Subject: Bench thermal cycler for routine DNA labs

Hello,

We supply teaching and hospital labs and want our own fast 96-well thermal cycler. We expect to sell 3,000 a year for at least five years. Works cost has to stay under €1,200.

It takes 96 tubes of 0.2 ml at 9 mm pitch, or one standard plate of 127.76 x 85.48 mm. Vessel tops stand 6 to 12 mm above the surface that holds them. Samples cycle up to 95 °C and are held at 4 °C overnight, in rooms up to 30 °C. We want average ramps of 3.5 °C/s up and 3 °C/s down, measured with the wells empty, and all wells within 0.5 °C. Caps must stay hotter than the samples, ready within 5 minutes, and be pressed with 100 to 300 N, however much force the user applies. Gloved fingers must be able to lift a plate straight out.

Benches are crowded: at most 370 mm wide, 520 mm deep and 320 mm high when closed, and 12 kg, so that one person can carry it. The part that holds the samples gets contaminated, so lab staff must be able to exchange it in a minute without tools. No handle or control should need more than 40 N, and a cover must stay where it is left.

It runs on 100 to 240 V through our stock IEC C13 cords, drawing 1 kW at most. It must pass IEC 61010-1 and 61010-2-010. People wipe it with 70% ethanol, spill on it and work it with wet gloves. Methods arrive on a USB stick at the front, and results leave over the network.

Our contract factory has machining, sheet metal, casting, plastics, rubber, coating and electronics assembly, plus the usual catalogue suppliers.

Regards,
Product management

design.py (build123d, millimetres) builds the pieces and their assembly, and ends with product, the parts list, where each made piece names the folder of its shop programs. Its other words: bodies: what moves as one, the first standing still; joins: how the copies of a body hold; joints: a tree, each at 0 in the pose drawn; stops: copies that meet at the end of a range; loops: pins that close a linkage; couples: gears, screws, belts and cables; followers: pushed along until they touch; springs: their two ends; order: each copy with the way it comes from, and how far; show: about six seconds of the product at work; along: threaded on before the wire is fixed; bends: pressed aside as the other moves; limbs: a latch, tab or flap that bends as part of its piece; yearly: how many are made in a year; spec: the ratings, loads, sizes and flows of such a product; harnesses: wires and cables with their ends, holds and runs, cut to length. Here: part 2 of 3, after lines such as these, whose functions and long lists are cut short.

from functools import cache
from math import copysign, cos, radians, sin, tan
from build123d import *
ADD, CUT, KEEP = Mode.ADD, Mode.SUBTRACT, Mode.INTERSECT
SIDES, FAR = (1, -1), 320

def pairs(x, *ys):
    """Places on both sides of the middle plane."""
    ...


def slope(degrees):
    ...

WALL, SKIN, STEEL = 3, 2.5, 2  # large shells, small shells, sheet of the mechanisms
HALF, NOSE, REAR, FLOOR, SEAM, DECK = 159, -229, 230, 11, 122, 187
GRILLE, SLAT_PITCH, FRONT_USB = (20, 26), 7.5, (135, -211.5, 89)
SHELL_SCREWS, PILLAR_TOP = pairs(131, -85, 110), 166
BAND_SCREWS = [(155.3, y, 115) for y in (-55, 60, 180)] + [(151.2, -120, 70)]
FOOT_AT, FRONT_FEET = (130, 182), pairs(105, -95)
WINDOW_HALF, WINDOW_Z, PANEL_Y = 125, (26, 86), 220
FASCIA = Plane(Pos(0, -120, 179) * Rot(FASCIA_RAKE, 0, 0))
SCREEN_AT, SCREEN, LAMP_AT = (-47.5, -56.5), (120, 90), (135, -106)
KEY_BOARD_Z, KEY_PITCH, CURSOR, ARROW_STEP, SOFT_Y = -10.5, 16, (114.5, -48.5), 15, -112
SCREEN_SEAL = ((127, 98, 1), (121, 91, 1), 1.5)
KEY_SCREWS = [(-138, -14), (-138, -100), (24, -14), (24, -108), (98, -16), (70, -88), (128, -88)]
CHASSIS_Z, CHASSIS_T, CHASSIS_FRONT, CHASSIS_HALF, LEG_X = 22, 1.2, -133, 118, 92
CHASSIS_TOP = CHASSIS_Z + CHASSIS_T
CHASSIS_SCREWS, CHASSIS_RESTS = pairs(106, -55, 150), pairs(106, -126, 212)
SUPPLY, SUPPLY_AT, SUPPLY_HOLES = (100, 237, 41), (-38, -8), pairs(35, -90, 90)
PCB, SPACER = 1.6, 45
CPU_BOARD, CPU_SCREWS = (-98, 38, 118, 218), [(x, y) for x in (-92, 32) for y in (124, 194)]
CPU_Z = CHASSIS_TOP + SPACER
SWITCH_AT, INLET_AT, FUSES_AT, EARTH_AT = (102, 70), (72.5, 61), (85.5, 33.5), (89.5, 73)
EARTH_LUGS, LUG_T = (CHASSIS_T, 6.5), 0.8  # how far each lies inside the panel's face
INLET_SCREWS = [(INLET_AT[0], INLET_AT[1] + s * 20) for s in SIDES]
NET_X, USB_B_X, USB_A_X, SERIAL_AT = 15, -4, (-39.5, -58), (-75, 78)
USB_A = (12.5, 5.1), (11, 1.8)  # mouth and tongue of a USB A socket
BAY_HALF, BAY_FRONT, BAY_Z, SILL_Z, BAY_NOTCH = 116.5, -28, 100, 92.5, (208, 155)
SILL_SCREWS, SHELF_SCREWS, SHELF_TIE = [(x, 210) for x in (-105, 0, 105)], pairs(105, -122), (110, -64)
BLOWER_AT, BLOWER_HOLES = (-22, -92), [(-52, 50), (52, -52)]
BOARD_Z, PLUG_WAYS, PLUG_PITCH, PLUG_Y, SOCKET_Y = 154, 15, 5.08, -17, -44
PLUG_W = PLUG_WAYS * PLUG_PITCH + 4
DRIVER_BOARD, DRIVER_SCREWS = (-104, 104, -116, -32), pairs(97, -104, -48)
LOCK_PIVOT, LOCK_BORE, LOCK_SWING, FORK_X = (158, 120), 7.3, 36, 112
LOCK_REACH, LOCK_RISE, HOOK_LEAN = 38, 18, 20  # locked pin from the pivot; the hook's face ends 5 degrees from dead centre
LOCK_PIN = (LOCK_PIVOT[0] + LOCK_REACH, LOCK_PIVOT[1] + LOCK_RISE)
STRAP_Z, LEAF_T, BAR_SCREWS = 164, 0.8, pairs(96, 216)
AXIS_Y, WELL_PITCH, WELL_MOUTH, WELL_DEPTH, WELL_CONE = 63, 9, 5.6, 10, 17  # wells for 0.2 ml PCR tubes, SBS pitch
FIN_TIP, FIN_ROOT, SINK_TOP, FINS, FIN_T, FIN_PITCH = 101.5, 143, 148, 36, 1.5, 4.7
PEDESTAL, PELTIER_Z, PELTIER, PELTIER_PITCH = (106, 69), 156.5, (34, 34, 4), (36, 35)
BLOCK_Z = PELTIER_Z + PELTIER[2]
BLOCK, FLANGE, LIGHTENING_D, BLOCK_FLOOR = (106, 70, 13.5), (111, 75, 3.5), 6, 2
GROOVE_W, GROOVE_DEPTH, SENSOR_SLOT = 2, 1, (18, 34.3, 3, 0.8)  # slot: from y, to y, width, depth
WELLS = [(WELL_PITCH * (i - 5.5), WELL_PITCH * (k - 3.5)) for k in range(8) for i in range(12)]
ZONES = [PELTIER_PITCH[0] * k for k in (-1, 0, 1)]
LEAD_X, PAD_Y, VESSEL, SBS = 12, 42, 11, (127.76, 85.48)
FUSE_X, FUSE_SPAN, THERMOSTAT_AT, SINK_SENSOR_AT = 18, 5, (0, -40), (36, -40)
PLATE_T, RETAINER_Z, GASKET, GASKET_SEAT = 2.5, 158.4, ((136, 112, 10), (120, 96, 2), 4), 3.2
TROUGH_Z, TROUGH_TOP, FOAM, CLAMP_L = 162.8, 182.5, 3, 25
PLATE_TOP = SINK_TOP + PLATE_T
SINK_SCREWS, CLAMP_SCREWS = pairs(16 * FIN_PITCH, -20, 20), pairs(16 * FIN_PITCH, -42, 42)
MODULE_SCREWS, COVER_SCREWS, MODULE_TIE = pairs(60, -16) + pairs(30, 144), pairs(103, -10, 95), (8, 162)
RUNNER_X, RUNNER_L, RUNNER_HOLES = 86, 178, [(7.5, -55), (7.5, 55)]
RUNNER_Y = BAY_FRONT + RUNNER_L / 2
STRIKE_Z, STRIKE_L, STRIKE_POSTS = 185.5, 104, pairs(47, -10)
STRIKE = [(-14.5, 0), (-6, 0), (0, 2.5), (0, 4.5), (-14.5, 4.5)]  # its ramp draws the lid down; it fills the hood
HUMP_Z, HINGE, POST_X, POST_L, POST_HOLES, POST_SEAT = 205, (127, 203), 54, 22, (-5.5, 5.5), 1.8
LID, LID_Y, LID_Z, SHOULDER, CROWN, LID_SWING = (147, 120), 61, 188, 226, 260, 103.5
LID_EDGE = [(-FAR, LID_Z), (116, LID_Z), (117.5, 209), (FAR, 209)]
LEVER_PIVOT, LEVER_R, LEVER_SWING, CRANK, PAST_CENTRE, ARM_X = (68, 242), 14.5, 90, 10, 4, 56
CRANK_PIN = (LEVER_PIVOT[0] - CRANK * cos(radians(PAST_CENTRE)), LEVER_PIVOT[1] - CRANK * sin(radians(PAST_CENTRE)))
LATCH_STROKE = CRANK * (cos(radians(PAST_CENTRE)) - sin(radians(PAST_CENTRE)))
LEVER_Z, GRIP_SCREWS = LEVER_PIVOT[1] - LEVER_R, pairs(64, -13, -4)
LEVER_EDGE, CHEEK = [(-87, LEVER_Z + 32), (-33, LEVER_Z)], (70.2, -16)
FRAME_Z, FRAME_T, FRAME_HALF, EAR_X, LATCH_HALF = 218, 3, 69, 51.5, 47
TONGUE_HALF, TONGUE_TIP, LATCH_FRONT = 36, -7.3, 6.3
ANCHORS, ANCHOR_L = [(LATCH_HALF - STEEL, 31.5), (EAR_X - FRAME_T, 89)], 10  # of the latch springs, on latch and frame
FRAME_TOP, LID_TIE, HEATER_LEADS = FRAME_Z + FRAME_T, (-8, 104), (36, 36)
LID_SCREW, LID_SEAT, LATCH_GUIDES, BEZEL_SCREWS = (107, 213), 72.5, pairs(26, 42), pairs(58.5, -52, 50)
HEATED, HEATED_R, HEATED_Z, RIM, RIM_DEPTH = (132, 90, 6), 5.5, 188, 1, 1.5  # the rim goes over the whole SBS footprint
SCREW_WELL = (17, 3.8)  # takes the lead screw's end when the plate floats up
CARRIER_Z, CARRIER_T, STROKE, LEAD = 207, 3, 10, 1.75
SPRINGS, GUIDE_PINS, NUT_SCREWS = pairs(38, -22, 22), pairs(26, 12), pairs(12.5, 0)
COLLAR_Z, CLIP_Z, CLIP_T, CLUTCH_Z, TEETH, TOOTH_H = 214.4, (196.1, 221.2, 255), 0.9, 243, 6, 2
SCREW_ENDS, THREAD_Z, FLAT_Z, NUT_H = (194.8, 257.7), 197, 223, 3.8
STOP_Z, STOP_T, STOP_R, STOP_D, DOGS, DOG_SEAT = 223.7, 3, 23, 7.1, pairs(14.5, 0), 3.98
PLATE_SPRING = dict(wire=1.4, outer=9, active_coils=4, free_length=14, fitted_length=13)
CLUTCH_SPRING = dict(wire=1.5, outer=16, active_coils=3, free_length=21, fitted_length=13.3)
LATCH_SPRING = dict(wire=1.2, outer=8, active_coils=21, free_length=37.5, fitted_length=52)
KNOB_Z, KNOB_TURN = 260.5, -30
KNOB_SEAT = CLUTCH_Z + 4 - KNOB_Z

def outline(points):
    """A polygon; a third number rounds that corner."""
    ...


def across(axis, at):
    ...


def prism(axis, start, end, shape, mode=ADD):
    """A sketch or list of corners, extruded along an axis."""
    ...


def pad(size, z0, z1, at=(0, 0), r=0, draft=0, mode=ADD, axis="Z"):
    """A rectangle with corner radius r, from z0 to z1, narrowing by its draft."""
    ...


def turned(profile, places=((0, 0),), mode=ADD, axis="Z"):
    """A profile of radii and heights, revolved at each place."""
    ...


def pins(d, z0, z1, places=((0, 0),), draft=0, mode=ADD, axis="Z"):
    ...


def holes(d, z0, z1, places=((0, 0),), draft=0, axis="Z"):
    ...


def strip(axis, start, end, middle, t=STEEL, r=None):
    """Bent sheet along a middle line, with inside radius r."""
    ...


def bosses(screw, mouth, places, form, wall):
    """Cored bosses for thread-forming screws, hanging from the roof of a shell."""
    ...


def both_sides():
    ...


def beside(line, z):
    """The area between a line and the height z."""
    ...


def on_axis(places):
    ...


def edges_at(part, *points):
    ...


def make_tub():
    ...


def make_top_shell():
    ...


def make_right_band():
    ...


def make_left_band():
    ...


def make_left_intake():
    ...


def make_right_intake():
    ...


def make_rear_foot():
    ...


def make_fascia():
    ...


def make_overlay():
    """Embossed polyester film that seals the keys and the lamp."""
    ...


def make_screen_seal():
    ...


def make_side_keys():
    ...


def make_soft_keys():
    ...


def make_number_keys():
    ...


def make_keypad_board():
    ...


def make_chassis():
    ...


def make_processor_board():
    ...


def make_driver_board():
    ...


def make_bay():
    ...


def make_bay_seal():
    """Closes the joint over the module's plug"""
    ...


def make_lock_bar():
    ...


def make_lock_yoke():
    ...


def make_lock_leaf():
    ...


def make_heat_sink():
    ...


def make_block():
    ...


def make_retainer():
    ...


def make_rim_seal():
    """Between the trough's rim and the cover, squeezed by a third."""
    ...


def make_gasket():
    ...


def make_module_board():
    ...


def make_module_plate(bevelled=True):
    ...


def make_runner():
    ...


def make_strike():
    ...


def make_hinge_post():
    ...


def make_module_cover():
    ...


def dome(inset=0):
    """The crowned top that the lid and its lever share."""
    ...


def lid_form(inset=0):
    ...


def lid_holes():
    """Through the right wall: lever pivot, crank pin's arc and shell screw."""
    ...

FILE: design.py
def make_lid_shell():
    with BuildPart() as p:
        add(lid_form())
        add(lid_form(SKIN), mode=CUT)
        prism("X", -FAR, FAR, beside(LID_EDGE, 0), CUT)
        pad((6, 3), SHOULDER - 1, LEVER_PIVOT[1] - 8, (ARM_X, 29), draft=0.6)  # stops the lowered lever's arm
        pad((3, 10), SHOULDER - 2, LID_SCREW[1] - 5, (FRAME_HALF + 1.4, LID_SCREW[0]), draft=0.6)
        add(lid_holes(), mode=CUT)
        both_sides()
        with BuildPart(mode=CUT):  # sunk front between two cheeks
            pad((124, 6), LID_Z + 9, SHOULDER, (0, LID_Y - LID[1] / 2), draft=-2)
            add(Pos(0, 1) * lid_form(), mode=CUT)
        holes(29, 250, CROWN + 1, [(0, AXIS_Y)])
        with BuildPart(mode=CUT):  # quarter-turn marks
            with Locations((0, AXIS_Y, CROWN)), PolarLocations(27, 4):
                Box(4, 1.2, 10)
            add(dome(0.4), mode=CUT)
    return p.part


def make_bezel():
    with BuildPart() as p:
        pad([v - 5.8 for v in LID], 0, 2, (0, LID_Y - AXIS_Y), 2.5)
        pins(9.4, 2, 8, BEZEL_SCREWS, 1)
        pad((HEATED[0] + 1.6, HEATED[1] + 1.4), 0, 8, r=6, draft=-0.6, mode=CUT)
        pad((2 * TONGUE_HALF + 2, 30), 0, 2, (0, -50), mode=CUT)
        pad((18, 6), 0, 2, (0, 55), 1, mode=CUT)
        holes(6.4, 0, 6, BEZEL_SCREWS, 1)
        holes(3.4, 6, 8, BEZEL_SCREWS)
    return p.part


def make_lid_frame():
    t, z, (y, high) = FRAME_T, FRAME_Z + FRAME_T / 2, LEVER_PIVOT
    with BuildPart() as p:
        prism("Z", FRAME_Z, FRAME_TOP, [(0, 21.5), (49, 21.5, 1), (49, 5, 2), (68, 5, 3), (68, 52, 3), (45, 58), (45, 88), (63.5, 92), (63.5, 117), (0, 117)])
        strip("Y", y - 5, y + 15, [(40, z), (EAR_X - t / 2, z), (EAR_X - t / 2, 230)], t, 2.5)
        prism("X", EAR_X - t, EAR_X, [(y - 5, 230), (y + 15, 230), (ANCHORS[1][1] + 4.5, high - 3, 2), (ANCHORS[1][1] + 4.5, high + 5, 4), (y - 5, high + 5, 5)])
        strip("Y", 99, 117, [(60, z), (FRAME_HALF - t / 2, z), (FRAME_HALF - t / 2, 209)], t, 2.5)
        prism("X", FRAME_HALF - t, FRAME_HALF, [(99, 209), (112, HINGE[1] - 5.5, 3), (HINGE[0] + 5.5, HINGE[1] - 5.5, 5),
                                                (HINGE[0] + 5.5, HINGE[1] + 5.5, 5), (117, HINGE[1] + 5.5), (117, 209)])
        holes(4, 40, FAR, [LEVER_PIVOT, LID_SCREW, (ANCHORS[1][1], high)], axis="X")
        holes(5.2, 40, FAR, [HINGE], axis="X")
        both_sides()
        for d, places in ((8.3, [(0, 0)]), (STOP_D + 2, [(0, STOP_R)]), (4.7, GUIDE_PINS), (4.2, BEZEL_SCREWS)):
            holes(d, FRAME_Z, FRAME_TOP, on_axis(places))
        holes(4.5, FRAME_Z, FRAME_TOP, [(LID_TIE[0], LID_TIE[1] + 4 * s) for s in SIDES])
        holes(4, FRAME_Z, FRAME_TOP, LATCH_GUIDES)
    return p.part


def make_latch():
    z, tongue, pin, high = FRAME_TOP + STEEL / 2, STRIKE_Z - 0.2 - STEEL / 2, CRANK_PIN[0], LEVER_PIVOT[1]
    front, rear, top = ANCHORS[0][1] - 4.5, pin + 8, high + CRANK + 1.5
    with BuildPart() as p:
        strip("X", 0, TONGUE_HALF, [(TONGUE_TIP, tongue), (LATCH_FRONT, tongue), (LATCH_FRONT, z), (front, z)])
        prism("Z", FRAME_TOP, FRAME_TOP + STEEL, [(0, front), (41, front), (41, rear), (32, rear, 2), (14, 44), (0, 44)])
        strip("Y", front, rear, [(38, z), (LATCH_HALF - 1, z), (LATCH_HALF - 1, 230)])
        with BuildSketch(across("X", LATCH_HALF - STEEL)):
            add(outline([(front, 230), (rear, 230), (rear, top, 1), (pin - 6, top), (front, high + 4, 4)]))
            with Locations((pin, CRANK_PIN[1] + 7)):
                SlotOverall(20, 5.3, rotation=90, mode=CUT)
            with Locations((ANCHORS[0][1], high)):
                Circle(2, mode=CUT)
        extrude(amount=STEEL)
        both_sides()
        with BuildSketch(across("Z", FRAME_TOP)):
            with Locations([(x, y - LATCH_STROKE / 2) for x, y in LATCH_GUIDES]):
                SlotOverall(LATCH_STROKE + 5.1, 5.3, rotation=90)
        extrude(amount=STEEL, mode=CUT)
    return p.part


def lever_plan(inset=0, rear=100):
    x, y = 71.5 - inset, -35 + inset
    return outline([(-x, rear), (-x, y), (0, y - 8, 400), (x, y), (x, rear)])


@cache
def lever_form(inset=0):
    with BuildPart() as p:
        loft([across("Z", 220) * lever_plan(inset), across("Z", 270) * lever_plan(inset + 0.9)], ruled=True)
        add(dome(inset), mode=KEEP)
        fillet(edges_at(p, (70, 40, 255), (-70, 40, 255)), 5.5 - inset)
    return p.part


def finger_slot(grow, mode=CUT):
    return pad((106 + 2 * grow, 14 + 2 * grow), LEVER_Z - 3, CROWN, (0, -11), 2 + grow, 1, mode)


def make_lever():
    y, z = LEVER_PIVOT
    with BuildPart() as p:
        add(lever_form())
        prism("X", -FAR, FAR, [*LEVER_EDGE, (y + LEVER_R, LEVER_Z, LEVER_R - 0.1),
                               (y + LEVER_R, z + 9, LEVER_R - 0.1), (y - 20, z + 29), (-60, z + 29)], KEEP)
        with BuildPart(mode=CUT):
            add(lever_form(SKIN))
            prism("X", -FAR, FAR, [(-60, 210), (y + 11, 210), (y + 10.5, z + 8, 8), (y - 20, z + 26), (-60, z + 26)], KEEP)
        pad((2 * ARM_X + 0.8, 100), 220, 270, (0, 69), 3, mode=CUT)
        finger_slot(2.3)
        for place in pairs(*CHEEK):
            pad((2.2, 33), LEVER_Z + 0.5, LEVER_Z - 3, place, draft=1)
        bosses(2.9, LEVER_Z + STEEL, GRIP_SCREWS, lever_form, SKIN)
    return p.part


def make_grip():
    with BuildPart() as p:
        loft([across("Z", LEVER_Z - 3) * lever_plan(0, 1), across("Z", 240) * lever_plan(0.3, 0.7)], ruled=True)
        prism("X", -FAR, FAR, beside([*LEVER_EDGE, (20, LEVER_Z)], 220), KEEP)
        finger_slot(2, ADD)
        finger_slot(0)
        add(dome(0.1), mode=KEEP)
        holes(3.2, 220, 230, GRIP_SCREWS)
        for place in pairs(CHEEK[0] + 1, CHEEK[1] + 1):
            pad((4.6, 35.4), 220, 240, place, mode=CUT)
    return p.part


@cache
def make_right_arm():
    (y, z), x = LEVER_PIVOT, ARM_X + STEEL / 2
    with BuildPart() as p:
        strip("Y", -17, 7, [(68, LEVER_Z + 1), (x, LEVER_Z + 1), (x, 238)])
        prism("X", ARM_X, ARM_X + STEEL, [(-12, z - 8), (y + 8, z - 8, 7.5), (y + 8, z + 8, 7.5), (32, z + 8), (7, z + 3), (-12, 238)])
        holes(5.2, 50, 60, [LEVER_PIVOT], axis="X")
        holes(5, 50, 60, [CRANK_PIN], axis="X")
        holes(3.2, 220, 232, GRIP_SCREWS)
    return p.part


def make_left_arm():
    return make_right_arm().mirror(Plane.YZ)


def make_heated_plate():
    """Its rim is milled with it"""
    with BuildPart() as p:
        pad(HEATED, -RIM_DEPTH, HEATED[2], r=HEATED_R)
        pad([v - 2 * RIM for v in HEATED], -RIM_DEPTH, 0, r=HEATED_R - RIM, mode=CUT)
        holes(SCREW_WELL[0], HEATED[2], HEATED[2] - SCREW_WELL[1])
        holes(3, HEATED[2], 0.45, SPRINGS)
    return p.part


def make_pressure_plate():
    with BuildPart() as p:
        pad((92, 60), 0, CARRIER_T, r=6)
        for d, places in ((16.3, [(0, 0)]), (4.5, SPRINGS), (4.2, GUIDE_PINS), (STOP_D, [(0, STOP_R)]), (3, NUT_SCREWS)):
            holes(d, 0, CARRIER_T, places)
    return p.part


def make_nut():
    with BuildPart() as p:
        turned([(6, -CARRIER_T), (8, -CARRIER_T), (8, 0), (16.5, 0), (16.5, NUT_H), (6, NUT_H)])
        holes(3.4, 0, NUT_H, NUT_SCREWS)
    return p.part


def make_lead_screw():
    low, top = SCREW_ENDS
    with BuildPart() as p:
        turned([(0, low), (4, low), (4, THREAD_Z), (5, THREAD_Z), (6, THREAD_Z + 1), (6, COLLAR_Z - 3), (4.7, COLLAR_Z - 3), (4.7, COLLAR_Z), (8, COLLAR_Z),
                (8, COLLAR_Z + 2), (4, COLLAR_Z + 2), (4, top - 0.5), (3.5, top), (0, top)])
        for z in CLIP_Z:
            turned([(3.5, z - 0.2), (4, z - 0.2), (4, z + CLIP_T), (3.5, z + CLIP_T)], mode=CUT)
        for place in pairs(5.1, 0):  # flats that the clutch drives
            pad((4, 10), FLAT_Z, top, place, mode=CUT)
    return p.part


def flatted_bore():
    with BuildSketch() as s:
        Circle(4.1)
        Rectangle(6.4, 10, mode=KEEP)
    return s.sketch


def make_stop_arm():
    """Meets the rising stop pin side on, so that the nut cannot jam against the collar."""
    edge = STOP_R * sin(radians(-KNOB_TURN)) - STOP_D / 2
    with BuildPart() as p:
        prism("Z", 0, STOP_T, [(-edge, -edge, 7), (edge, -edge, 7), (edge, 5, 7), (5 - edge, 22, 2), (-edge, 22, 0.5)])
        pad((2 * DOGS[0][0] + 9, 10), 0, STOP_T, r=4.5)
        prism("Z", 0, STOP_T, flatted_bore(), CUT)
        holes(DOG_SEAT, 0, STOP_T, DOGS)
    return p.part


def clutch_teeth(inner, outer, back, mode):
    """Ramps of 25 degrees that slip when tightening; upright backs drive the other way."""
    tooth = prism("X", inner, outer, [(back, 0), (-1.5 + TOOTH_H / slope(25), 0), (-1.5, TOOTH_H), (back, TOOTH_H)], Mode.PRIVATE)
    add([Rot(0, 0, 360 / TEETH * k) * tooth for k in range(TEETH)], mode=mode)


def make_driven_ring():
    """It slides on two dog pins outside its teeth, where their friction can't stop it."""
    with BuildPart() as p:
        turned([(4.25, -9), (5.9, -9), (6, -3), (17, -3), (17.1, 0), (4.15, 0)])
        clutch_teeth(8, 11, -2.5, ADD)
        for x, y in DOGS:
            pad((8, 4.2), -3, 0, (x + copysign(1.6, x), y), 1, mode=CUT)
    return p.part


def knob_seat(z, high, grow, mode):
    with BuildSketch() as s:
        Circle(12 + grow)
        Rectangle(30, 21 + 2 * grow, mode=KEEP)
    extrude(across("Z", z) * s.sketch, high, taper=0.8, mode=mode)


def make_driving_ring():
    with BuildPart() as p:
        pins(24, 4, 0, draft=1)
        knob_seat(4, 8, 0, ADD)
        for s in SIDES:  # barbs for the knob
            prism("Y", -2, 2, [(s * x, z) for x, z in ((11, 6.7), (12.6, 6.7), (12.6, 7.2), (11.7, 9.2), (11, 9.2))])
        turned([(6.2, 4), (8.4, 4), (8.6, 12), (6, 12)], mode=CUT)
        holes(8.2, 0, 4)
        holes(8.2, 4, 12, draft=-1)
        clutch_teeth(7.5, 13, -2.8, CUT)
    return p.part


@cache
def knob_form(inset=0):
    with BuildPart() as p:
        turned([(0, -1), (23 - inset, -1), (21.5 - inset, 16.5 - inset, 3 - inset), (0, 18 - inset)])
        holes(40 + 2 * inset, -30, 30, pairs(26.5, 24), axis="X")  # finger scoops
    return p.part


@cache
def knob_catch():
    """Window and slits that make a spring tongue of the sleeve's right side"""
    with BuildPart() as p:
        pad((4.6, 3), 9, 60, (0, KNOB_SEAT + 4), axis="X")
        for place in pairs(4.8, -8):
            pad((1.4, 14), 9, 60, place, axis="X")
        pad((11, 14), 16, 60, (0, -8), axis="X")
    return p.part


def make_knob():
    with BuildPart() as p:
        add(knob_form())
        add(knob_form(2), mode=CUT)
        split(bisect_by=Plane.XY)
        with BuildPart():
            pins(27.4, KNOB_SEAT, 20, draft=-0.8)
            with BuildPart(mode=CUT):
                pins(40, 0, 21)
                add(knob_form(1), mode=CUT)
            knob_seat(KNOB_SEAT, 35, 0.1, CUT)
        add([knob_catch(), knob_catch().mirror(Plane.YZ)], mode=CUT)
    return p.part


def coil(wire, outer, fitted_length, **_):
    return ring(outer - 2 * wire, outer, fitted_length)


def make_plate_spring():
    return coil(**PLATE_SPRING)


def make_clutch_spring():
    return coil(**CLUTCH_SPRING)


def make_latch_spring():
    return coil(**LATCH_SPRING)


# Bought parts

@cache
def ring(bore, outside, high):
    with BuildPart() as p:
        turned([(bore / 2, 0), (outside / 2, 0), (outside / 2, high), (bore / 2, high)])
    return p.part


@cache
def pan_screw(d, length, head, high, pointed=False):
    tip = (0.1 * d, 0.8 * d) if pointed else (0.38 * d, 0.12 * d)
    with BuildPart() as p:
        turned([(0, -length), (tip[0], -length), (d / 2, tip[1] - length), (d / 2, 0), (head / 2, 0), (head / 2, high, 0.6 * high), (0, high)])
        for size in ((d, d / 4), (d / 4, d)):
            pad(size, high / 3, high, mode=CUT)
    return p.part


def metric(d, length):
    return pan_screw(d, length, *{3: (5.6, 2.4), 4: (8, 3.1)}[d])


def tapping(d, length):
    return pan_screw(d, length, 1.9 * d, 0.83 * d, True)


@cache
def shoulder_screw(d, length, tail=4):
    with BuildPart() as p:
        turned([(0, -length - tail), (d / 2 - 0.5, -length - tail), (d / 2 - 0.5, -length), (d / 2, -length), (d / 2, 0),
                (d - 0.5, 0), (d - 0.5, 2.8, 0.5), (0, 2.8)])
        with BuildSketch(across("Z", 1)):
            RegularPolygon(d / 4, 6, major_radius=False)
        extrude(amount=2, mode=CUT)
    return p.part


@cache
def e_clip():
    with BuildPart() as p:
        add(ring(7, 14, CLIP_T))
        pad((8, 5.8), 0, 1, (4, 0), mode=CUT)
    return p.part


@cache
def hexagon(flats, high):
    with BuildPart() as p:
        with BuildSketch():
            RegularPolygon(flats / 2, 6, major_radius=False)
        extrude(amount=high)
    return p.part


@cache
def lock_nut():
    with BuildPart() as p:
        add(hexagon(7, 3.2))
        pins(6.6, 3.2, 5, draft=15)
        holes(4, 0, 5)
    return p.part


@cache
def toothed_nut():
    with BuildPart() as p:
        add(Pos(0, 0, 0.5) * hexagon(7, EARTH_LUGS[1] - EARTH_LUGS[0] - LUG_T - 0.5))
        pins(8.4, 0, 0.5)
        holes(4, 0, 5)
    return p.part


def strike_post():
    high = STRIKE_Z - PLATE_TOP
    with BuildPart() as p:
        add(hexagon(8, high))
        pins(4, high, high + 4.5)
        holes(4, 0, 10)
    return p.part


@cache
def dowel(d, length):
    with BuildPart() as p:
        pins(d, 0, length)
        chamfer(p.edges().filter_by(GeomType.CIRCLE), d / 10)
    return p.part


@cache
def spring_anchor():
    with BuildPart() as p:
        add(hexagon(5.5, 2))
        turned([(0, -2.5), (2, -2.5), (2, 0), (2.5, 0), (2.5, ANCHOR_L), (0, ANCHOR_L)])
        add(Pos(0, 0, ANCHOR_L - 2.2) * ring(3.6, 6, 1.4), mode=CUT)
    return p.part


@cache
def clinch_nut(d):
    shank, body, high = {3: (4.2, 6.3, 1.5), 4: (5.4, 7.9, 2)}[d]
    with BuildPart() as p:
        pins(shank, -0.9, 0)
        pins(body, 0, high)
        holes(d, -1, high)
    return p.part


@cache
def front_foot():
    with BuildPart() as p:
        turned([(0, 0), (10, 0), (8.4, -FLOOR), (0, -FLOOR)])
    return p.part


def power_supply():
    with BuildPart() as p:
        pad(SUPPLY[:2], 0, SUPPLY[2], r=1)
        for s in SIDES:  # steps over the terminal blocks
            pad((60, 24), 24, SUPPLY[2], (15, s * SUPPLY[1] / 2), mode=CUT)
        holes(4, 0, 7, SUPPLY_HOLES)
    return p.part


def blower():
    with BuildPart() as p:
        pins(118, 0, 32)
        pad((76, 60), 0, 32, (22, 30))
        for x, y in BLOWER_HOLES:
            pad((22, 22), 0, 12, (0.88 * x, 0.88 * y), 4)
        holes(88, 0, 30)
        pad((71, 61), 3, 29, (22, 30), mode=CUT)
        holes(4.5, 0, 12, BLOWER_HOLES)
        pins(42, 6, 31)
    return p.part


def inlet():
    """IEC 60320 C14"""
    with BuildPart() as p:
        prism("Z", 0, 3, [(-11.3, -14, 3), (0, -26.5, 4), (11.3, -14, 3), (11.3, 14, 3), (0, 26.5, 4), (-11.3, 14, 3)])
        pad((19.6, 27.2), -16, 4, r=2)
        prism("Z", -13, 4, [(8.2, -12.2, 1), (8.2, 12.2, 1), (-3.5, 12.2), (-8.2, 7.5), (-8.2, -7.5), (-3.5, -12.2)], CUT)
        for x, y, top in ((2, -7, -1), (2, 7, -1), (-2, 0, 2)):
            pad((4, 2), -14, top, (x, y))
        holes(3.4, 0, 3, [(0, z - INLET_AT[1]) for _, z in INLET_SCREWS])
    return p.part


def fuse_holder():
    with BuildPart() as p:
        pad((23, 11), 0, 2, r=5.4)
        pins(9, -30, 4, pairs(6, 0))
        for place in pairs(6, 0):
            pad((6.5, 1), 3, 4, place, mode=CUT)
    return p.part


def switch_body():
    with BuildPart() as p:
        pad((15, 21), 0, 2, r=1)
        pad((12.9, 19.3), -15, 0)
        pad((10.4, 16.4), -5, 2, mode=CUT)
        holes(2.1, -6, 6, axis="X")
    return p.part


def switch_rocker():
    with BuildPart() as p:
        prism("X", -5, 5, [(-7, -2), (7, -1), (7.5, 2.2), (0, 3), (-6.2, 5)])
        pins(2, -5.9, 5.9, axis="X")
    return p.part


@cache
def socket(wide, high, deep, mouths):
    """A shielded socket that opens toward +y. Mouths: height, size, and the size of the tongue."""
    with BuildPart() as p:
        pad((wide, high), -deep, 0, (0, high / 2), axis="Y")
        for z, size, tongue in mouths:
            pad(size, -9, 0, (0, z), mode=CUT, axis="Y")
            pad(tongue, -9, -0.7, (0, z + (size[1] - tongue[1]) / 4), axis="Y")
    return p.part


def front_socket():
    with BuildPart() as p:
        add(socket(14.6, 7, 20, ((3.5, *USB_A),)))
        pad((6, 1.5), -1, 0, (0, -0.75))
        prism("X", -3, 3, [(-9, 0), (-9, -0.6), (-13, 0)])  # barb
    return p.part


def serial_socket():
    z = SERIAL_AT[1] - CPU_Z - PCB
    with BuildPart() as p:
        pad((14, 12), 0, z + 6.5, (0, -8.5))
        pins(12, -3, 0, [(0, z)], axis="Y")
        turned([(4, -7), (4.9, -7), (4.9, 0), (4, 0)], [(0, z)], CUT, "Y")
        holes(0.9, -5, 0, [(x, z + dz) for dz, row in ((2, (-1.3, 1.3)), (0, (-2.4, 0, 2.4)), (-2, (-2, 0, 2))) for x in row], axis="Y")
    return p.part


def module_plug():
    with BuildPart() as p:
        pad((PLUG_W, 14), 0, 10, (0, -3))
        pad((PLUG_WAYS * PLUG_PITCH - 1, 5), -10, -19, (0, 5), draft=2, axis="Y")
    return p.part


def module_socket():
    with BuildPart() as p:
        pad((PLUG_W, 20), 0, 10, (0, 6))
        pad((PLUG_WAYS * PLUG_PITCH, 6), 7, 16, (0, 5), mode=CUT, axis="Y")
    return p.part


@cache
def peltier():
    land, end = BOARD_Z + PCB - PELTIER_Z, PAD_Y + 2 - PELTIER_PITCH[1] / 2
    with BuildPart() as p:
        pad(PELTIER[:2], 0, PELTIER[2])
        for x in (-LEAD_X, LEAD_X):  # leads
            prism("X", x - 0.5, x + 0.5, [(16, 1), (18, 1), (20, land), (end, land), (end, land + 1), (20.4, land + 1), (18.4, 2), (16, 2)])
    return p.part


@cache
def thermistor():
    (start, end, _, deep), land = SENSOR_SLOT, BOARD_Z + PCB - BLOCK_Z
    with BuildPart() as p:
        prism("X", -1, 1, [(start, 0.2), (end + 0.6, 0.2), (end + 0.6, land), (PAD_Y + 1, land), (PAD_Y + 1, land + 0.4),
                           (end + 1, land + 0.4), (end + 1, deep), (start, deep)])
    return p.part


def block_fuse():
    """Bonded under the block's flange."""
    land, y = BOARD_Z + PCB - BLOCK_Z, 1.4 - FLANGE[1] / 2
    with BuildPart() as p:
        pad((6.4, 1.8), -1.8, 0, (0, y))
        for x, _ in pairs(FUSE_SPAN / 2, 0):
            prism("X", x - 0.25, x + 0.25, [(y, -1), (y, land), (-PAD_Y - 1, land), (-PAD_Y - 1, land + 0.5), (y - 0.5, land + 0.5), (y - 0.5, -1)])
    return p.part


def sink_sensor(size):
    """Under the module board, with its conductive pad on the sink."""
    with BuildPart() as p:
        pad(size, SINK_TOP + GASKET_SEAT - BOARD_Z, 0, r=0.5)
    return p.part


def block_seal():
    with BuildPart() as p:
        pad([v - 2 * GROOVE_DEPTH + 3 for v in FLANGE], -0.75, 0.75, r=7.5 - GROOVE_DEPTH)
        pad([v - 2 * GROOVE_DEPTH for v in FLANGE], -1, 1, r=6 - GROOVE_DEPTH, mode=CUT)
        fillet(p.edges().group_by(Axis.Z)[0] + p.edges().group_by(Axis.Z)[-1], 0.7)
    return p.part


def lid_heater():
    with BuildPart() as p:
        pad((120, 80), 0, 0.5, r=4)
        holes(11, 0, 1, SPRINGS)
        holes(SCREW_WELL[0] + 3, 0, 1)
        pad((14, 6), 0, 4, HEATER_LEADS)  # thermistor, thermal fuse and lead exit
    return p.part


def knob_label():
    """Film on the lid's crown, in front of the knob"""
    with BuildPart() as p:
        pad((80, 7), 250, CROWN + 1, (0, 29.5), 1)
        add(dome(-0.2), mode=KEEP)
        add(dome(), mode=CUT)
    return p.part


def display():
    with BuildPart() as p:
        pad(SCREEN_SEAL[0], 2, -SKIN - KEY_BOARD_Z - 1)
        pad((120, 84), 0, 2)
    return p.part


def pcr_plate():
    """SBS footprint and pitch; its cones bear in the wells."""
    deck, tip = 9, WELL_MOUTH / 2 - 9.5 * slope(WELL_CONE / 2)
    with BuildPart() as p:
        pad(SBS, deck - 7, deck, r=3.2)
        pad([v - 2 for v in SBS], deck - 7, deck - 1, r=2.2, mode=CUT)
        turned([(0, -9.5), (tip, -9.5), (3, 1.34), (3, VESSEL), (2.6, VESSEL), (2.6, 1), (tip - 0.3, -9), (0, -9)], WELLS)
    return p.part


DOWN, BACK = Rot(180, 0, 0), Rot(-90, 0, 0)


def at(places, z, part, turn=Rot()):
    return [Pos(x, y, z) * turn * part for x, y in places]


def sideways(x, place, part):
    """One on each side, with its z pointing outward."""
    return [Pos(s * x, *place) * Rot(0, 90 * s, 0) * part for s in SIDES]


def spring_line(side):
    """The plane in the middle of a latch spring, square to it."""
    a, b = (Vector(side * (x - ANCHOR_L + 1.5), y, LEVER_PIVOT[1]) for x, y in ANCHORS)
    return Plane((a + b) / 2, z_dir=b - a)


def on_panel(place, out=0):
    return Pos(place[0], PANEL_Y + out, place[1]) * BACK


if __name__ == "__main__":
    stack, keys, ports = Pos(0, AXIS_Y), FASCIA.location * Pos(0, 0, KEY_BOARD_Z), Pos(0, PANEL_Y + 1, CPU_Z + PCB)
    halves = [stack * Rot(0, 0, a) for a in (0, 180)]
    foot, leaf, runner, post, gasket, spring = (make() for make in (make_rear_foot, make_lock_leaf, make_runner, make_hinge_post, make_gasket, make_plate_spring))
    washer, spindle = ring(8.4, 16, 1.6), stack * Rot(0, 0, KNOB_TURN)
    assembly = Compound(children=[
        Pos() * make_tub(),  # Tub-1
        Pos() * make_top_shell(),  # Top shell-1
        Pos() * make_left_band(),  # Left band-1
        Pos() * make_right_band(),  # Right band-1
        *[screw for x, *place in BAND_SCREWS for screw in sideways(x, place, DOWN * pan_screw(3, 6, 9, 2.2))],  # Band screw
        Pos() * make_left_intake(),  # Left intake-1
        Pos() * make_right_intake(),  # Right intake-1
        *[Pos(s * FOOT_AT[0], FOOT_AT[1]) * Rot(0, 0, 90 - 90 * s) * foot for s in SIDES],  # Rear foot
        *at(FRONT_FEET, FLOOR, front_foot()),  # Front foot
        *at(SHELL_SCREWS, PILLAR_TOP - WALL, tapping(4.2, 13), DOWN),  # Shell screw
        Pos(*FRONT_USB) * Rot(0, 0, 180) * Pos(0, 0, -3.5) * front_socket(),  # Front USB socket-1
        FASCIA.location * make_fascia(),  # Fascia-1
        FASCIA.location * make_overlay(),  # Overlay-1
        FASCIA.location * Pos(*SCREEN_AT, -SKIN - SCREEN_SEAL[2]) * make_screen_seal(),  # Screen seal-1
        Pos(0, BAY_FRONT - 1.34, DECK - 5.5) * BACK * make_bay_seal(),  # Bay seal-1
        keys * make_side_keys(),  # Side keys-1
        keys * make_soft_keys(),  # Soft keys-1
        keys * make_number_keys(),  # Number keys-1
        keys * Pos(*SCREEN_AT) * display(),  # Display-1
        keys * Pos(0, 0, -PCB) * make_keypad_board(),  # Keypad board-1
        *[keys * screw for screw in at(KEY_SCREWS, -PCB, tapping(2.9, 9.5), DOWN)],  # Keypad screw
        Pos() * make_chassis(),  # Chassis-1
        *at(CHASSIS_SCREWS, CHASSIS_TOP, tapping(4.2, 9.5)),  # Chassis screw
        Pos(*SUPPLY_AT, CHASSIS_TOP) * power_supply(),  # Power supply-1
        *[Pos(*SUPPLY_AT) * screw for screw in at(SUPPLY_HOLES, CHASSIS_Z, metric(4, 6), DOWN)],  # Supply screw
        *at(SILL_SCREWS, SILL_Z - CHASSIS_T, clinch_nut(4), DOWN) + at(SHELF_SCREWS, BAY_Z - WALL - CHASSIS_T, clinch_nut(4), DOWN),  # Bay nut
        *[on_panel(place, -CHASSIS_T) * DOWN * clinch_nut(3) for place in INLET_SCREWS],  # Inlet nut
        on_panel(INLET_AT) * inlet(),  # Mains inlet-1
        *[on_panel(place, 3) * metric(3, 6) for place in INLET_SCREWS],  # Inlet screw
        on_panel(FUSES_AT) * fuse_holder(),  # Fuse holder-1
        on_panel(SWITCH_AT) * switch_body(),  # Mains switch-1
        on_panel(SWITCH_AT) * switch_rocker(),  # Rocker-1
        on_panel(EARTH_AT) * DOWN * ring(0, 4, 15),  # Earth stud-1
        *[on_panel(EARTH_AT, -depth - LUG_T) * DOWN * toothed_nut() for depth in EARTH_LUGS],  # Earth nut
        *at(CPU_SCREWS, CHASSIS_TOP, ring(3, 5.5, SPACER)),  # Spacer
        *at(CPU_SCREWS, CHASSIS_Z, metric(3, 6), DOWN),  # Spacer screw
        Pos(0, 0, CPU_Z) * make_processor_board(),  # Processor board-1
        *at(CPU_SCREWS, CPU_Z + PCB, metric(3, 6)),  # Processor screw
        ports * Pos(NET_X, 0) * socket(16, 13.6, 21.4, ((7.5, (11.9, 8.5), (9, 1)),)),  # Network socket-1
        ports * Pos(USB_B_X, 0) * socket(12, 11, 16.4, ((5.5, (8.5, 7.8), (5.6, 3.2)),)),  # USB B socket-1
        *[ports * Pos(x, 0) * socket(14.4, 15.6, 17.2, ((3.6, *USB_A), (12, *USB_A))) for x in USB_A_X],  # USB A socket
        ports * Pos(SERIAL_AT[0], 0) * serial_socket(),  # Serial socket-1
        Pos() * make_bay(),  # Bay-1
        *at(SILL_SCREWS, SILL_Z + 3, metric(4, 8)) + at(SHELF_SCREWS, BAY_Z, metric(4, 8)),  # Bay screw
        Pos(*BLOWER_AT, BAY_Z) * blower(),  # Blower-1
        *[Pos(*BLOWER_AT) * screw for screw in at(BLOWER_HOLES, BAY_Z - WALL, metric(4, 22), DOWN)],  # Blower screw
        *[Pos(*BLOWER_AT) * nut for nut in at(BLOWER_HOLES, BAY_Z + 12, lock_nut())],  # Blower nut
        Pos(0, 0, BOARD_Z) * make_driver_board(),  # Driver board-1
        Pos(0, SOCKET_Y, BOARD_Z + PCB) * module_socket(),  # Module socket-1
        *at(DRIVER_SCREWS, BOARD_Z + PCB, tapping(2.9, 9.5)),  # Driver screw
        Pos() * make_lock_bar(),  # Lock bar-1
        Pos() * make_lock_yoke(),  # Lock yoke-1
        *[Pos(x, 0) * leaf for x, _ in BAR_SCREWS],  # Lock leaf
        *at(BAR_SCREWS, STRAP_Z - LEAF_T, tapping(4.2, 13), DOWN),  # Bar screw
        *sideways(FORK_X, LOCK_PIVOT, ring(4.3, 7, 8)),  # Lock spacer
        *sideways(FORK_X + 8, LOCK_PIVOT, pan_screw(4, 16, 10, 3.1)),  # Lock pivot
        *sideways(FORK_X - STEEL, LOCK_PIVOT, DOWN * lock_nut()),  # Pivot nut
        Pos() * make_module_plate(),  # Module plate-1
        *sideways(FORK_X - 6, LOCK_PIN, ring(3, 4.2, 8)),  # Lock pin
        *[Pos(s * RUNNER_X, RUNNER_Y, BAY_Z) * Rot(0, 0, 90 - 90 * s) * runner for s in SIDES],  # Runner
        *at([(s * (RUNNER_X + x), RUNNER_Y + y) for x, y in RUNNER_HOLES for s in SIDES], PLATE_TOP, metric(3, 8)),  # Runner screw

        stack * make_heat_sink(),  # Heat sink-1
        *at(on_axis(SINK_SCREWS), PLATE_TOP, metric(3, 8)),  # Sink screw
        *at(MODULE_SCREWS, SINK_TOP, ring(3, 4.2, 6)),  # Board standoff
        Pos(0, 0, BOARD_Z) * make_module_board(),  # Module board-1
        Pos(0, PLUG_Y, BOARD_Z + PCB) * module_plug(),  # Module plug-1
        *at(MODULE_SCREWS, BOARD_Z + PCB, metric(3, 6)),  # Board screw
        *[stack * Pos(0, 0, z) * gasket for z in (BOARD_Z - GASKET[2], BOARD_Z + PCB)],  # Gasket
        *[half * Pos(x, PELTIER_PITCH[1] / 2, PELTIER_Z) * peltier() for half in halves for x in ZONES],  # Peltier element
        *[half * Pos(x, 0, BLOCK_Z) * thermistor() for half in halves for x in ZONES],  # Thermistor
        stack * Pos(0, 0, BLOCK_Z) * make_block(),  # Block-1
        stack * Pos(0, 0, BLOCK_Z + FLANGE[2] / 2) * block_seal(),  # Block seal-1
        stack * make_retainer(),  # Retainer-1
        stack * Pos(FUSE_X, 0, BLOCK_Z) * block_fuse(),  # Block fuse-1
        stack * Pos(*THERMOSTAT_AT, BOARD_Z) * sink_sensor((13.5, 5.4)),  # Sink thermostat-1
        stack * Pos(*SINK_SENSOR_AT, BOARD_Z) * sink_sensor((6, 4)),  # Sink thermistor-1
        stack * Pos(0, 0, TROUGH_TOP) * make_rim_seal(),  # Rim seal-1
        *at(on_axis(CLAMP_SCREWS), TROUGH_Z, ring(4.2, 10, SINK_TOP + CLAMP_L - TROUGH_Z)),  # Disc springs
        *at(on_axis(CLAMP_SCREWS), SINK_TOP + CLAMP_L, shoulder_screw(4, CLAMP_L, 5)),  # Clamp screw
        Pos(0, 0, STRIKE_Z) * make_strike(),  # Strike-1
        *at(STRIKE_POSTS, PLATE_TOP, strike_post()),  # Strike post
        *at(STRIKE_POSTS, SINK_TOP, metric(4, 10), DOWN),  # Strike screw
        Pos() * make_module_cover(),  # Module cover-1
        *at(COVER_SCREWS, SINK_TOP, tapping(4.2, 32), DOWN),  # Cover screw
        *[Pos(s * POST_X, *HINGE) * Rot(0, 0, 90 - 90 * s) * post for s in SIDES],  # Hinge post
        *at([(s * POST_X + x, HINGE[0]) for x in POST_HOLES for s in SIDES], SINK_TOP, metric(4, 10), DOWN),  # Post screw
        *sideways(POST_X + POST_L / 2, HINGE, ring(5.2, 10, 1)),  # Friction washer
        *sideways(FRAME_HALF, HINGE, ring(5.2, 12, 2.2)),  # Hinge washer
        *sideways(FRAME_HALF + 2.2, HINGE, shoulder_screw(5, 8, 6)),  # Hinge screw
        stack * Pos(0, 0, BLOCK_Z + BLOCK[2]) * pcr_plate(),  # PCR plate-1
        Pos() * make_lid_frame(),  # Lid frame-1
        Pos() * make_lid_shell(),  # Lid shell-1
        Pos() * knob_label(),  # Knob label-1
        *sideways(LID_SEAT, LID_SCREW, pan_screw(4, 8, 11, 3.6)),  # Lid screw
        *at(on_axis(BEZEL_SCREWS), FRAME_TOP, ring(3, 4.2, 25), DOWN),  # Bezel standoff
        stack * Pos(0, 0, LID_Z) * make_bezel(),  # Bezel-1
        *at(on_axis(BEZEL_SCREWS), LID_Z + 6, metric(3, 6), DOWN),  # Bezel screw
        Pos() * make_latch(),  # Latch-1
        *at(LATCH_GUIDES, FRAME_TOP + STEEL, ring(5.1, 10, 0.3)),  # Latch washer
        *at(LATCH_GUIDES, FRAME_TOP + 2.5, shoulder_screw(5, 2.5)),  # Latch screw
        *[anchor for x, y in ANCHORS for anchor in sideways(x, (y, LEVER_PIVOT[1]), DOWN * spring_anchor())],  # Anchor
        *[spring_line(s).offset(-LATCH_SPRING["fitted_length"] / 2).location * make_latch_spring() for s in SIDES],  # Latch spring
        Pos() * make_lever(),  # Lever-1
        Pos() * make_grip(),  # Grip-1
        *at(GRIP_SCREWS, LEVER_Z - 3, tapping(2.9, 13), DOWN),  # Grip screw
        Pos() * make_right_arm(),  # Right arm-1
        Pos() * make_left_arm(),  # Left arm-1
        *sideways(ARM_X + STEEL + 2, CRANK_PIN, DOWN * dowel(5, 16)),  # Crank pin
        *sideways(EAR_X, LEVER_PIVOT, ring(5.2, 8, ARM_X - EAR_X)),  # Lever spacer
        *sideways(ARM_X + STEEL, LEVER_PIVOT, ring(5.3, 9, 1.5)),  # Lever washer
        *sideways(EAR_X + 8, LEVER_PIVOT, shoulder_screw(5, 8)),  # Lever pivot
        spindle * make_lead_screw(),  # Lead screw-1
        *[stack * Pos(0, 0, z) * washer for z in (COLLAR_Z + 2, CLIP_Z[1] + CLIP_T)],  # Thrust washer
        *[stack * Pos(0, 0, z) * Rot(0, 0, -90) * e_clip() for z in CLIP_Z],  # Clip
        spindle * Pos(0, 0, STOP_Z) * make_stop_arm(),  # Stop arm-1
        *[spindle * pin for pin in at(DOGS, STOP_Z, dowel(4, 20))],  # Dog pin
        stack * Pos(0, 0, STOP_Z + STOP_T) * make_clutch_spring(),  # Clutch spring-1
        spindle * Pos(0, 0, CLUTCH_Z) * make_driven_ring(),  # Driven ring-1
        spindle * Pos(0, 0, CLUTCH_Z) * make_driving_ring(),  # Driving ring-1
        spindle * Pos(0, 0, KNOB_Z) * make_knob(),  # Knob-1
        stack * Pos(0, 0, CARRIER_Z) * make_pressure_plate(),  # Pressure plate-1
        stack * Pos(0, 0, CARRIER_Z + CARRIER_T) * make_nut(),  # Nut-1
        *at(on_axis(NUT_SCREWS), CARRIER_Z + CARRIER_T + NUT_H, metric(3, 8)),  # Nut screw
        *at(on_axis(GUIDE_PINS), CARRIER_Z, ring(3, 4.2, 25)),  # Guide pin
        stack * Pos(0, STOP_R, CARRIER_Z) * ring(4, STOP_D, 18),  # Stop pin-1
        *at(on_axis(SPRINGS), HEATED_Z + HEATED[2], spring),  # Plate spring
        *at(on_axis(SPRINGS), CARRIER_Z + CARRIER_T, shoulder_screw(4, 16)),  # Guide screw
        stack * Pos(0, 0, HEATED_Z) * make_heated_plate(),  # Heated plate-1
        stack * Pos(0, 0, HEATED_Z + HEATED[2]) * lid_heater(),  # Lid heater-1
    ])

WHITE, BEIGE, GREEN, BLACK = "#e6e5da plastic", "#b3a68b plastic", "#0a9460 plastic", "black plastic"
MADE = {  # material, finish: pieces
    ("PC-ABS V0", WHITE): "Tub, Top shell, Bay, Module cover, Lid shell, Lever",
    ("PC-ABS V0", BEIGE): "Left band, Right band, Left intake, Right intake, Knob",
    ("PC-ABS V0", "#c9c4b4 plastic"): "Lock bar",
    ("PC-ABS V0", "#f2f2ef plastic"): "Fascia",
    ("PC-ABS V0", GREEN): "Grip",
    ("PBT-GF30 V0", WHITE): "Bezel",
    ("PPS-GF40", BLACK): "Retainer",
    ("acetal (POM)", "white plastic"): "Driven ring",
    ("PA6-GF30", BLACK): "Driving ring",
    ("rubber EPDM", "#0a9460 rubber"): "Rear foot",
    ("silicone", "#6482f0 rubber"): "Side keys, Number keys",
    ("silicone", "#f4f6ff rubber"): "Soft keys",
    ("FR4", "green"): "Processor board, Driver board, Module board, Keypad board",
    ("foam", "grey foam"): "Gasket, Rim seal, Bay seal, Screen seal",
    ("PET", "clear"): "Overlay",
    ("galvanised steel DX51D", "zinc steel"): "Chassis",
    ("steel DC01", "black paint"): "Module plate",
    ("steel DC01", "zinc steel"): "Lock yoke, Left arm, Right arm, Pressure plate",
    ("mild steel S235", "zinc steel"): "Lid frame, Stop arm",
    ("stainless steel 304", "stainless steel"): "Latch, Plate spring, Clutch spring",
    ("spring steel", "zinc steel"): "Latch spring",
    ("stainless spring steel 301", "stainless steel"): "Lock leaf",
    ("stainless steel 303", "stainless steel"): "Lead screw",
    ("brass C360", "brass"): "Nut, Strike",
    ("aluminium 6061-T6", "aluminium"): "Block, Heated plate",
    ("aluminium 6063-T6", "aluminium"): "Heat sink",
    ("aluminium 6063-T6", "#e6e5da paint"): "Runner, Hinge post",
}
STANDARD = {
    "TAPPING 4.2x13": "Shell screw, Bar screw",
    "TAPPING 4.2x9.5": "Chassis screw", "TAPPING 4.2x32": "Cover screw",
    "TAPPING 2.9x9.5": "Keypad screw, Driver screw",
    "TAPPING 2.9x13": "Grip screw",
    "ISO7045 M3x6": "Inlet screw, Spacer screw, Processor screw, Board screw, Bezel screw",
    "ISO7045 M3x8": "Nut screw, Runner screw, Sink screw",
    "ISO7045 M4x6": "Supply screw", "ISO7045 M4x8": "Bay screw", "ISO7045 M4x10": "Post screw, Strike screw", "ISO7045 M4x22": "Blower screw",
    "STUD M4x15": "Earth stud", "ISO10511 M4": "Blower nut, Pivot nut", "CLINCH M4": "Bay nut", "CLINCH M3": "Inlet nut",
    "STANDOFF M3x6": "Board standoff", "STANDOFF M3x8": "Lock pin", "ISO2338 5x16": "Crank pin", "ISO2338 4x20": "Dog pin",
    "STANDOFF M3x25": "Bezel standoff, Guide pin", "STANDOFF M4x18": "Stop pin",
    "ISO7089 M8": "Thrust washer",
    "DIN6799 7": "Clip", "FOOT 20x11": "Front foot",
}
COPIES = {
    2: "Rear foot, Front foot, Inlet screw, USB A socket, Blower screw, Lock leaf, Bar screw, Lock spacer, Lock pivot, Lock pin, Runner, "
       "Gasket, Hinge post, Hinge washer, Hinge screw, Lid screw, Latch washer, Latch screw, Crank pin, Lever washer, Lever pivot, "
       "Thrust washer, Nut screw, Guide pin, Inlet nut, Blower nut, Pivot nut, Lever spacer, Strike post, Strike screw, Earth nut, "
       "Friction washer, Latch spring, Dog pin",
    3: "Clip",
    4: "Shell screw, Chassis screw, Supply screw, Spacer, Spacer screw, Processor screw, Driver screw, Runner screw, Sink screw, "
       "Board standoff, Board screw, Disc springs, Clamp screw, Cover screw, Post screw, Bezel standoff, Bezel screw, Grip screw, "
       "Plate spring, Guide screw, Anchor",
    5: "Bay screw, Bay nut", 6: "Peltier element, Thermistor", 7: "Keypad screw", 8: "Band screw",
}
COUNT = {name: n for n, names in COPIES.items() for name in names.split(", ")}


def copies(names):
    """Every copy of the pieces named; a name with a number is that copy alone."""
    return [name if name[-1].isdigit() else f"{name}-{k + 1}" for name in names.split(", ") for k in range(COUNT.get(name, 1))]


def thread(male, d, z0, z1, x=0, y=0):
    return {"male": male, "d": d, "pitch": {3: 0.5, 4: 0.7, 12: LEAD}[d], "from": [x, y, z0], "to": [x, y, z1]}


def unit(name, finish, grams, **more):
    return {"bought": name, "finish": finish, "grams": grams, **more}


def shouldered(d, length, tail=4):
    return {"bought": f"shoulder screw {d} x {length}, M{d - 1} x {tail} with locking patch, hexagon socket", "material": "stainless steel 304",
            "finish": "stainless steel", "threads": [thread(True, d - 1, -length, -length - tail)]}


PIECES = {name: {"folder": name.lower().replace(" ", "_"), "material": material, "finish": finish}
          for (material, finish), names in MADE.items() for name in names.split(", ")}
PIECES |= {name: {"bought": size} for size, names in STANDARD.items() for name in names.split(", ")}
PIECES |= {
    "Lever pivot": shouldered(5, 8), "Hinge screw": shouldered(5, 8, 6), "Latch screw": shouldered(5, 2.5), "Guide screw": shouldered(4, 16),
    "Lock pivot": unit("collar head screw DIN 967 M4 x 16", "zinc steel", 2.5, material="bolt steel 23MnB4", threads=[thread(True, 4, 0, -16)]),
    "Clamp screw": shouldered(4, CLAMP_L, 5),
    "Band screw": unit("flange head screw for plastics 3 x 6, cross recess", "zinc steel", 0.8, material="bolt steel 23MnB4", threads=[thread(True, 3, 0, -6) | {"pitch": -1.3}]),
    "Earth nut": unit("hexagon nut M4 with captive toothed washer", "zinc steel", 1, material="mild steel S235", threads=[thread(False, 4, 0.5, 4.5)]),
    "Strike post": unit("hexagon spacer M4 x 35, male and female", "zinc steel", 14, material="free-cutting steel 11SMnPb30",
                        threads=[thread(False, 4, 0, 10), thread(True, 4, 35, 39.5)]),
    "Anchor": unit("grooved anchor post 5 x 10 with hexagon, M4 x 2.5 with locking patch", "zinc steel", 2, material="steel C45", threads=[thread(True, 4, 0, -2.5)]),
    "Lid screw": unit("truss head screw M4 x 8, head 11, cross recess, painted", "#e6e5da paint", 2, material="mild steel S235", threads=[thread(True, 4, 0, -8)]),
    "Spacer": unit("threaded spacer M3 x 45", "brass", 6, material="brass C360", threads=[thread(False, 3, 0, SPACER)]),
    "Lock spacer": unit("steel spacer 4.3 x 7 x 8", "zinc steel", 1.5, material="mild steel S235"),
    "Lever spacer": unit("phenolic spacer 5.2 x 8 x 4.5", "#7a4a22 plastic", 0.2, material="phenolic laminate"),
    "Lever washer": unit("wave washer 5.3 x 9, free height 2.2, 30 N at 1.5", "stainless steel", 0.2, material="stainless spring steel 301"),
    "Hinge washer": unit("disc spring washers 12 x 5.2 x 0.5, two nested pairs set against each other, free height 2.8, 700 N at 2.2", "blackened steel", 1.4, material="spring steel"),
    "Friction washer": unit("bronze thrust washer 5.2 x 10 x 1", "bronze", 0.5, material="phosphor bronze"),
    "Latch washer": unit("shim washer DIN 988 5 x 10 x 0.3", "blackened steel", 0.1, material="spring steel"),
    "Disc springs": unit("disc spring washers DIN 2093 10 x 4.2 x 0.6, seven nested pairs on a washer, free height 11.4, 920 N at 10.2", "blackened steel", 5, material="spring steel"),
    "Block seal": unit("silicone O-ring 112 x 1.5", "red rubber", 1, material="silicone"),
    "Power supply": unit("enclosed power supply 100-240 V to 48 V 750 W", "aluminium", 1400, threads=[thread(False, 4, 0, 7, *h) for h in SUPPLY_HOLES]),
    "Blower": unit("blower fan 120 x 120 x 32, 48 V 20 W, with tacho", BLACK, 280, material="PBT-GF30"),
    "Mains inlet": unit("mains inlet IEC 60320 C14, flanged, 10 A 250 V", BLACK, 14),
    "Fuse holder": unit("twin snap-in fuse holder with two fuses 5 x 20, 10 A 250 V", BLACK, 12),
    "Mains switch": unit("snap-in rocker switch, two-pole, 10 A 250 V", BLACK, 5),
    "Rocker": unit("snap-in rocker switch, two-pole, 10 A 250 V", BLACK, 1),
    "Display": unit("colour TFT display 5.7 inch with SPI controller, 5 V 2 W", "#6f68a4 plastic", 150),
    "Network socket": unit("RJ45 socket with magnetics", "nickel", 5),
    "USB B socket": unit("USB B socket", "nickel", 3),
    "USB A socket": unit("stacked twin USB A socket", "nickel", 5),
    "Serial socket": unit("mini-DIN socket, 8 ways", BLACK, 4),
    "Front USB socket": unit("snap-in panel USB A socket with lead", BLACK, 6),
    "Module plug": unit("blind-mate board plug, 15 ways at 5.08, 8 A", BLACK, 12),
    "Module socket": unit("blind-mate board socket with floating contacts, 15 ways at 5.08, 8 A", BLACK, 12),
    "Peltier element": unit("Peltier element 34 x 34 x 4 with phase-change graphite faces, 24 V 96 W", "white ceramic", 18),
    "Thermistor": unit("film thermistor NTC 10k", "#b8741a plastic", 0.1),
    "Sink thermistor": unit("thermistor NTC 10k with conductive pad", BLACK, 0.2),
    "Sink thermostat": unit("bimetal thermostat with conductive pad, opens at 85 C", "white ceramic", 0.6),
    "Block fuse": unit("thermal fuse 125 C 1 A", "white ceramic", 0.2),
    "Lid heater": unit("foil heater 48 V 100 W with thermistor and thermal fuse", "#b8741a plastic", 10, material="polyimide"),
    "Knob label": unit("polyester label 80 x 7, printed on its back: TURN UNTIL IT CLICKS", GREEN, 0.2, material="PET"),
    "PCR plate": unit("PCR plate, 96 wells of 0.2 ml, semi-skirted", "white plastic", 22, material="PP medical"),
}
PIECES["Lock leaf"]["flexible"] = PIECES["Overlay"]["flexible"] = True
PIECES["Heated plate"]["inside"] = "#4a2c32 paint"
PIECES["Lead screw"]["threads"] = [thread(True, 12, THREAD_Z, COLLAR_Z - 3)]
PIECES["Nut"]["threads"] = [thread(False, 12, -CARRIER_T, NUT_H)]

UP, BELOW, FRONT, BEHIND, PITCH_AXIS = [0, 0, 1], [0, 0, -1], [0, -1, 0], [0, 1, 0], [-1, 0, 0]


def put(names, way=UP, travel=100):
    """One step for each piece named, all from one side."""
    return [{"put": [name] if name[0] == "@" else copies(name), "from": list(way), "travel": travel} for name in names.split(", ")]


def from_sides(names, travel=40):
    return [step for k, s in enumerate(SIDES) for name in names.split(", ") for step in put(f"{name}-{k + 1}", [s, 0, 0], travel)]


def group(name, *steps):
    return [{"group": name, "steps": sum(steps, [])}]


def led_in(name, *path, **more):
    return [{"put": [name], "path": list(path), **more}]


ORDER = [
    *group("heated plate", put("Heated plate, Lid heater")),
    *group("carrier", put("Pressure plate, Guide pin, Stop pin, Nut, Nut screw, Lead screw"), put("Clip-1", BEHIND),
           put("Plate spring, @heated plate", BELOW), put("Guide screw, Thrust washer-1")),
    *group("arm-1", put("Right arm"), put("Crank pin-1", [1, 0, 0])),
    *group("arm-2", put("Left arm"), put("Crank pin-2", [-1, 0, 0])),
    *group("stop", put("Stop arm, Dog pin")),
    *group("lid", put("Lid frame, Bezel standoff, Latch, Latch washer, Latch screw"),
           put("Anchor-1, Anchor-3", [-1, 0, 0], 20), put("Anchor-2, Anchor-4", [1, 0, 0], 20), put("Latch spring"), put("@carrier", BELOW), put("Clip-2", BEHIND),
           put("Thrust washer-2, @stop"),  # the arm goes on whichever way round catches its pin deeper
           put("Clutch spring, Driven ring, Driving ring"), put("Clip-3, Friction washer, Hinge post", BEHIND),
           from_sides("Hinge washer, Hinge screw"), put("Lid shell, Knob label, Knob"), from_sides("Lid screw, Lever spacer, @arm, Lever washer, Lever pivot"),
           put("Lever"), led_in("Grip-1", [0, 0, -30], [0, -60, 0]), put("Grip screw, Bezel, Bezel screw", BELOW)),
    *group("block", put("Block, Block seal"), put("Thermistor, Block fuse", BELOW)),
    *group("module board", put("Module board, Module plug"), put("Sink thermostat, Sink thermistor", BELOW)),
    *group("strike", put("Strike"), put("Strike post", BELOW)),
    *group("stack", put("Module plate, Board standoff"), from_sides("Lock pin"), put("Heat sink, Runner", BELOW),
           put("Sink screw, Runner screw, Gasket-1, @module board, Board screw, Peltier element, @block, Gasket-2, Retainer, "
               "Disc springs, Clamp screw, Rim seal, PCR plate")),
    *group("bar", put("Lock bar"), put("Lock yoke, Lock leaf, Bar screw", BELOW)),
    *group("module", put("Module cover"), put("@strike", BELOW),
           led_in("@lid", [0, 8, 0], [0, 0, 12], [0, -10, 90], turn={"at": [0, STRIKE[1][0], STRIKE_Z], "axis": [1, 0, 0], "angle": 7}),
           put("@stack, Cover screw, Post screw, Strike screw", BELOW),
           led_in("@bar", [0, 34 * sin(radians(HOOK_LEAN)), -34 * cos(radians(HOOK_LEAN))], [0, 0, -15], [0, 100, 0])),
    *group("driver", put("Driver board, Module socket")),
    *group("bay", put("Bay, Blower"), put("Blower screw", BELOW), put("Blower nut, @driver, Driver screw")),
    *group("processor", put("Processor board, Network socket, USB B socket, USB A socket, Serial socket")),
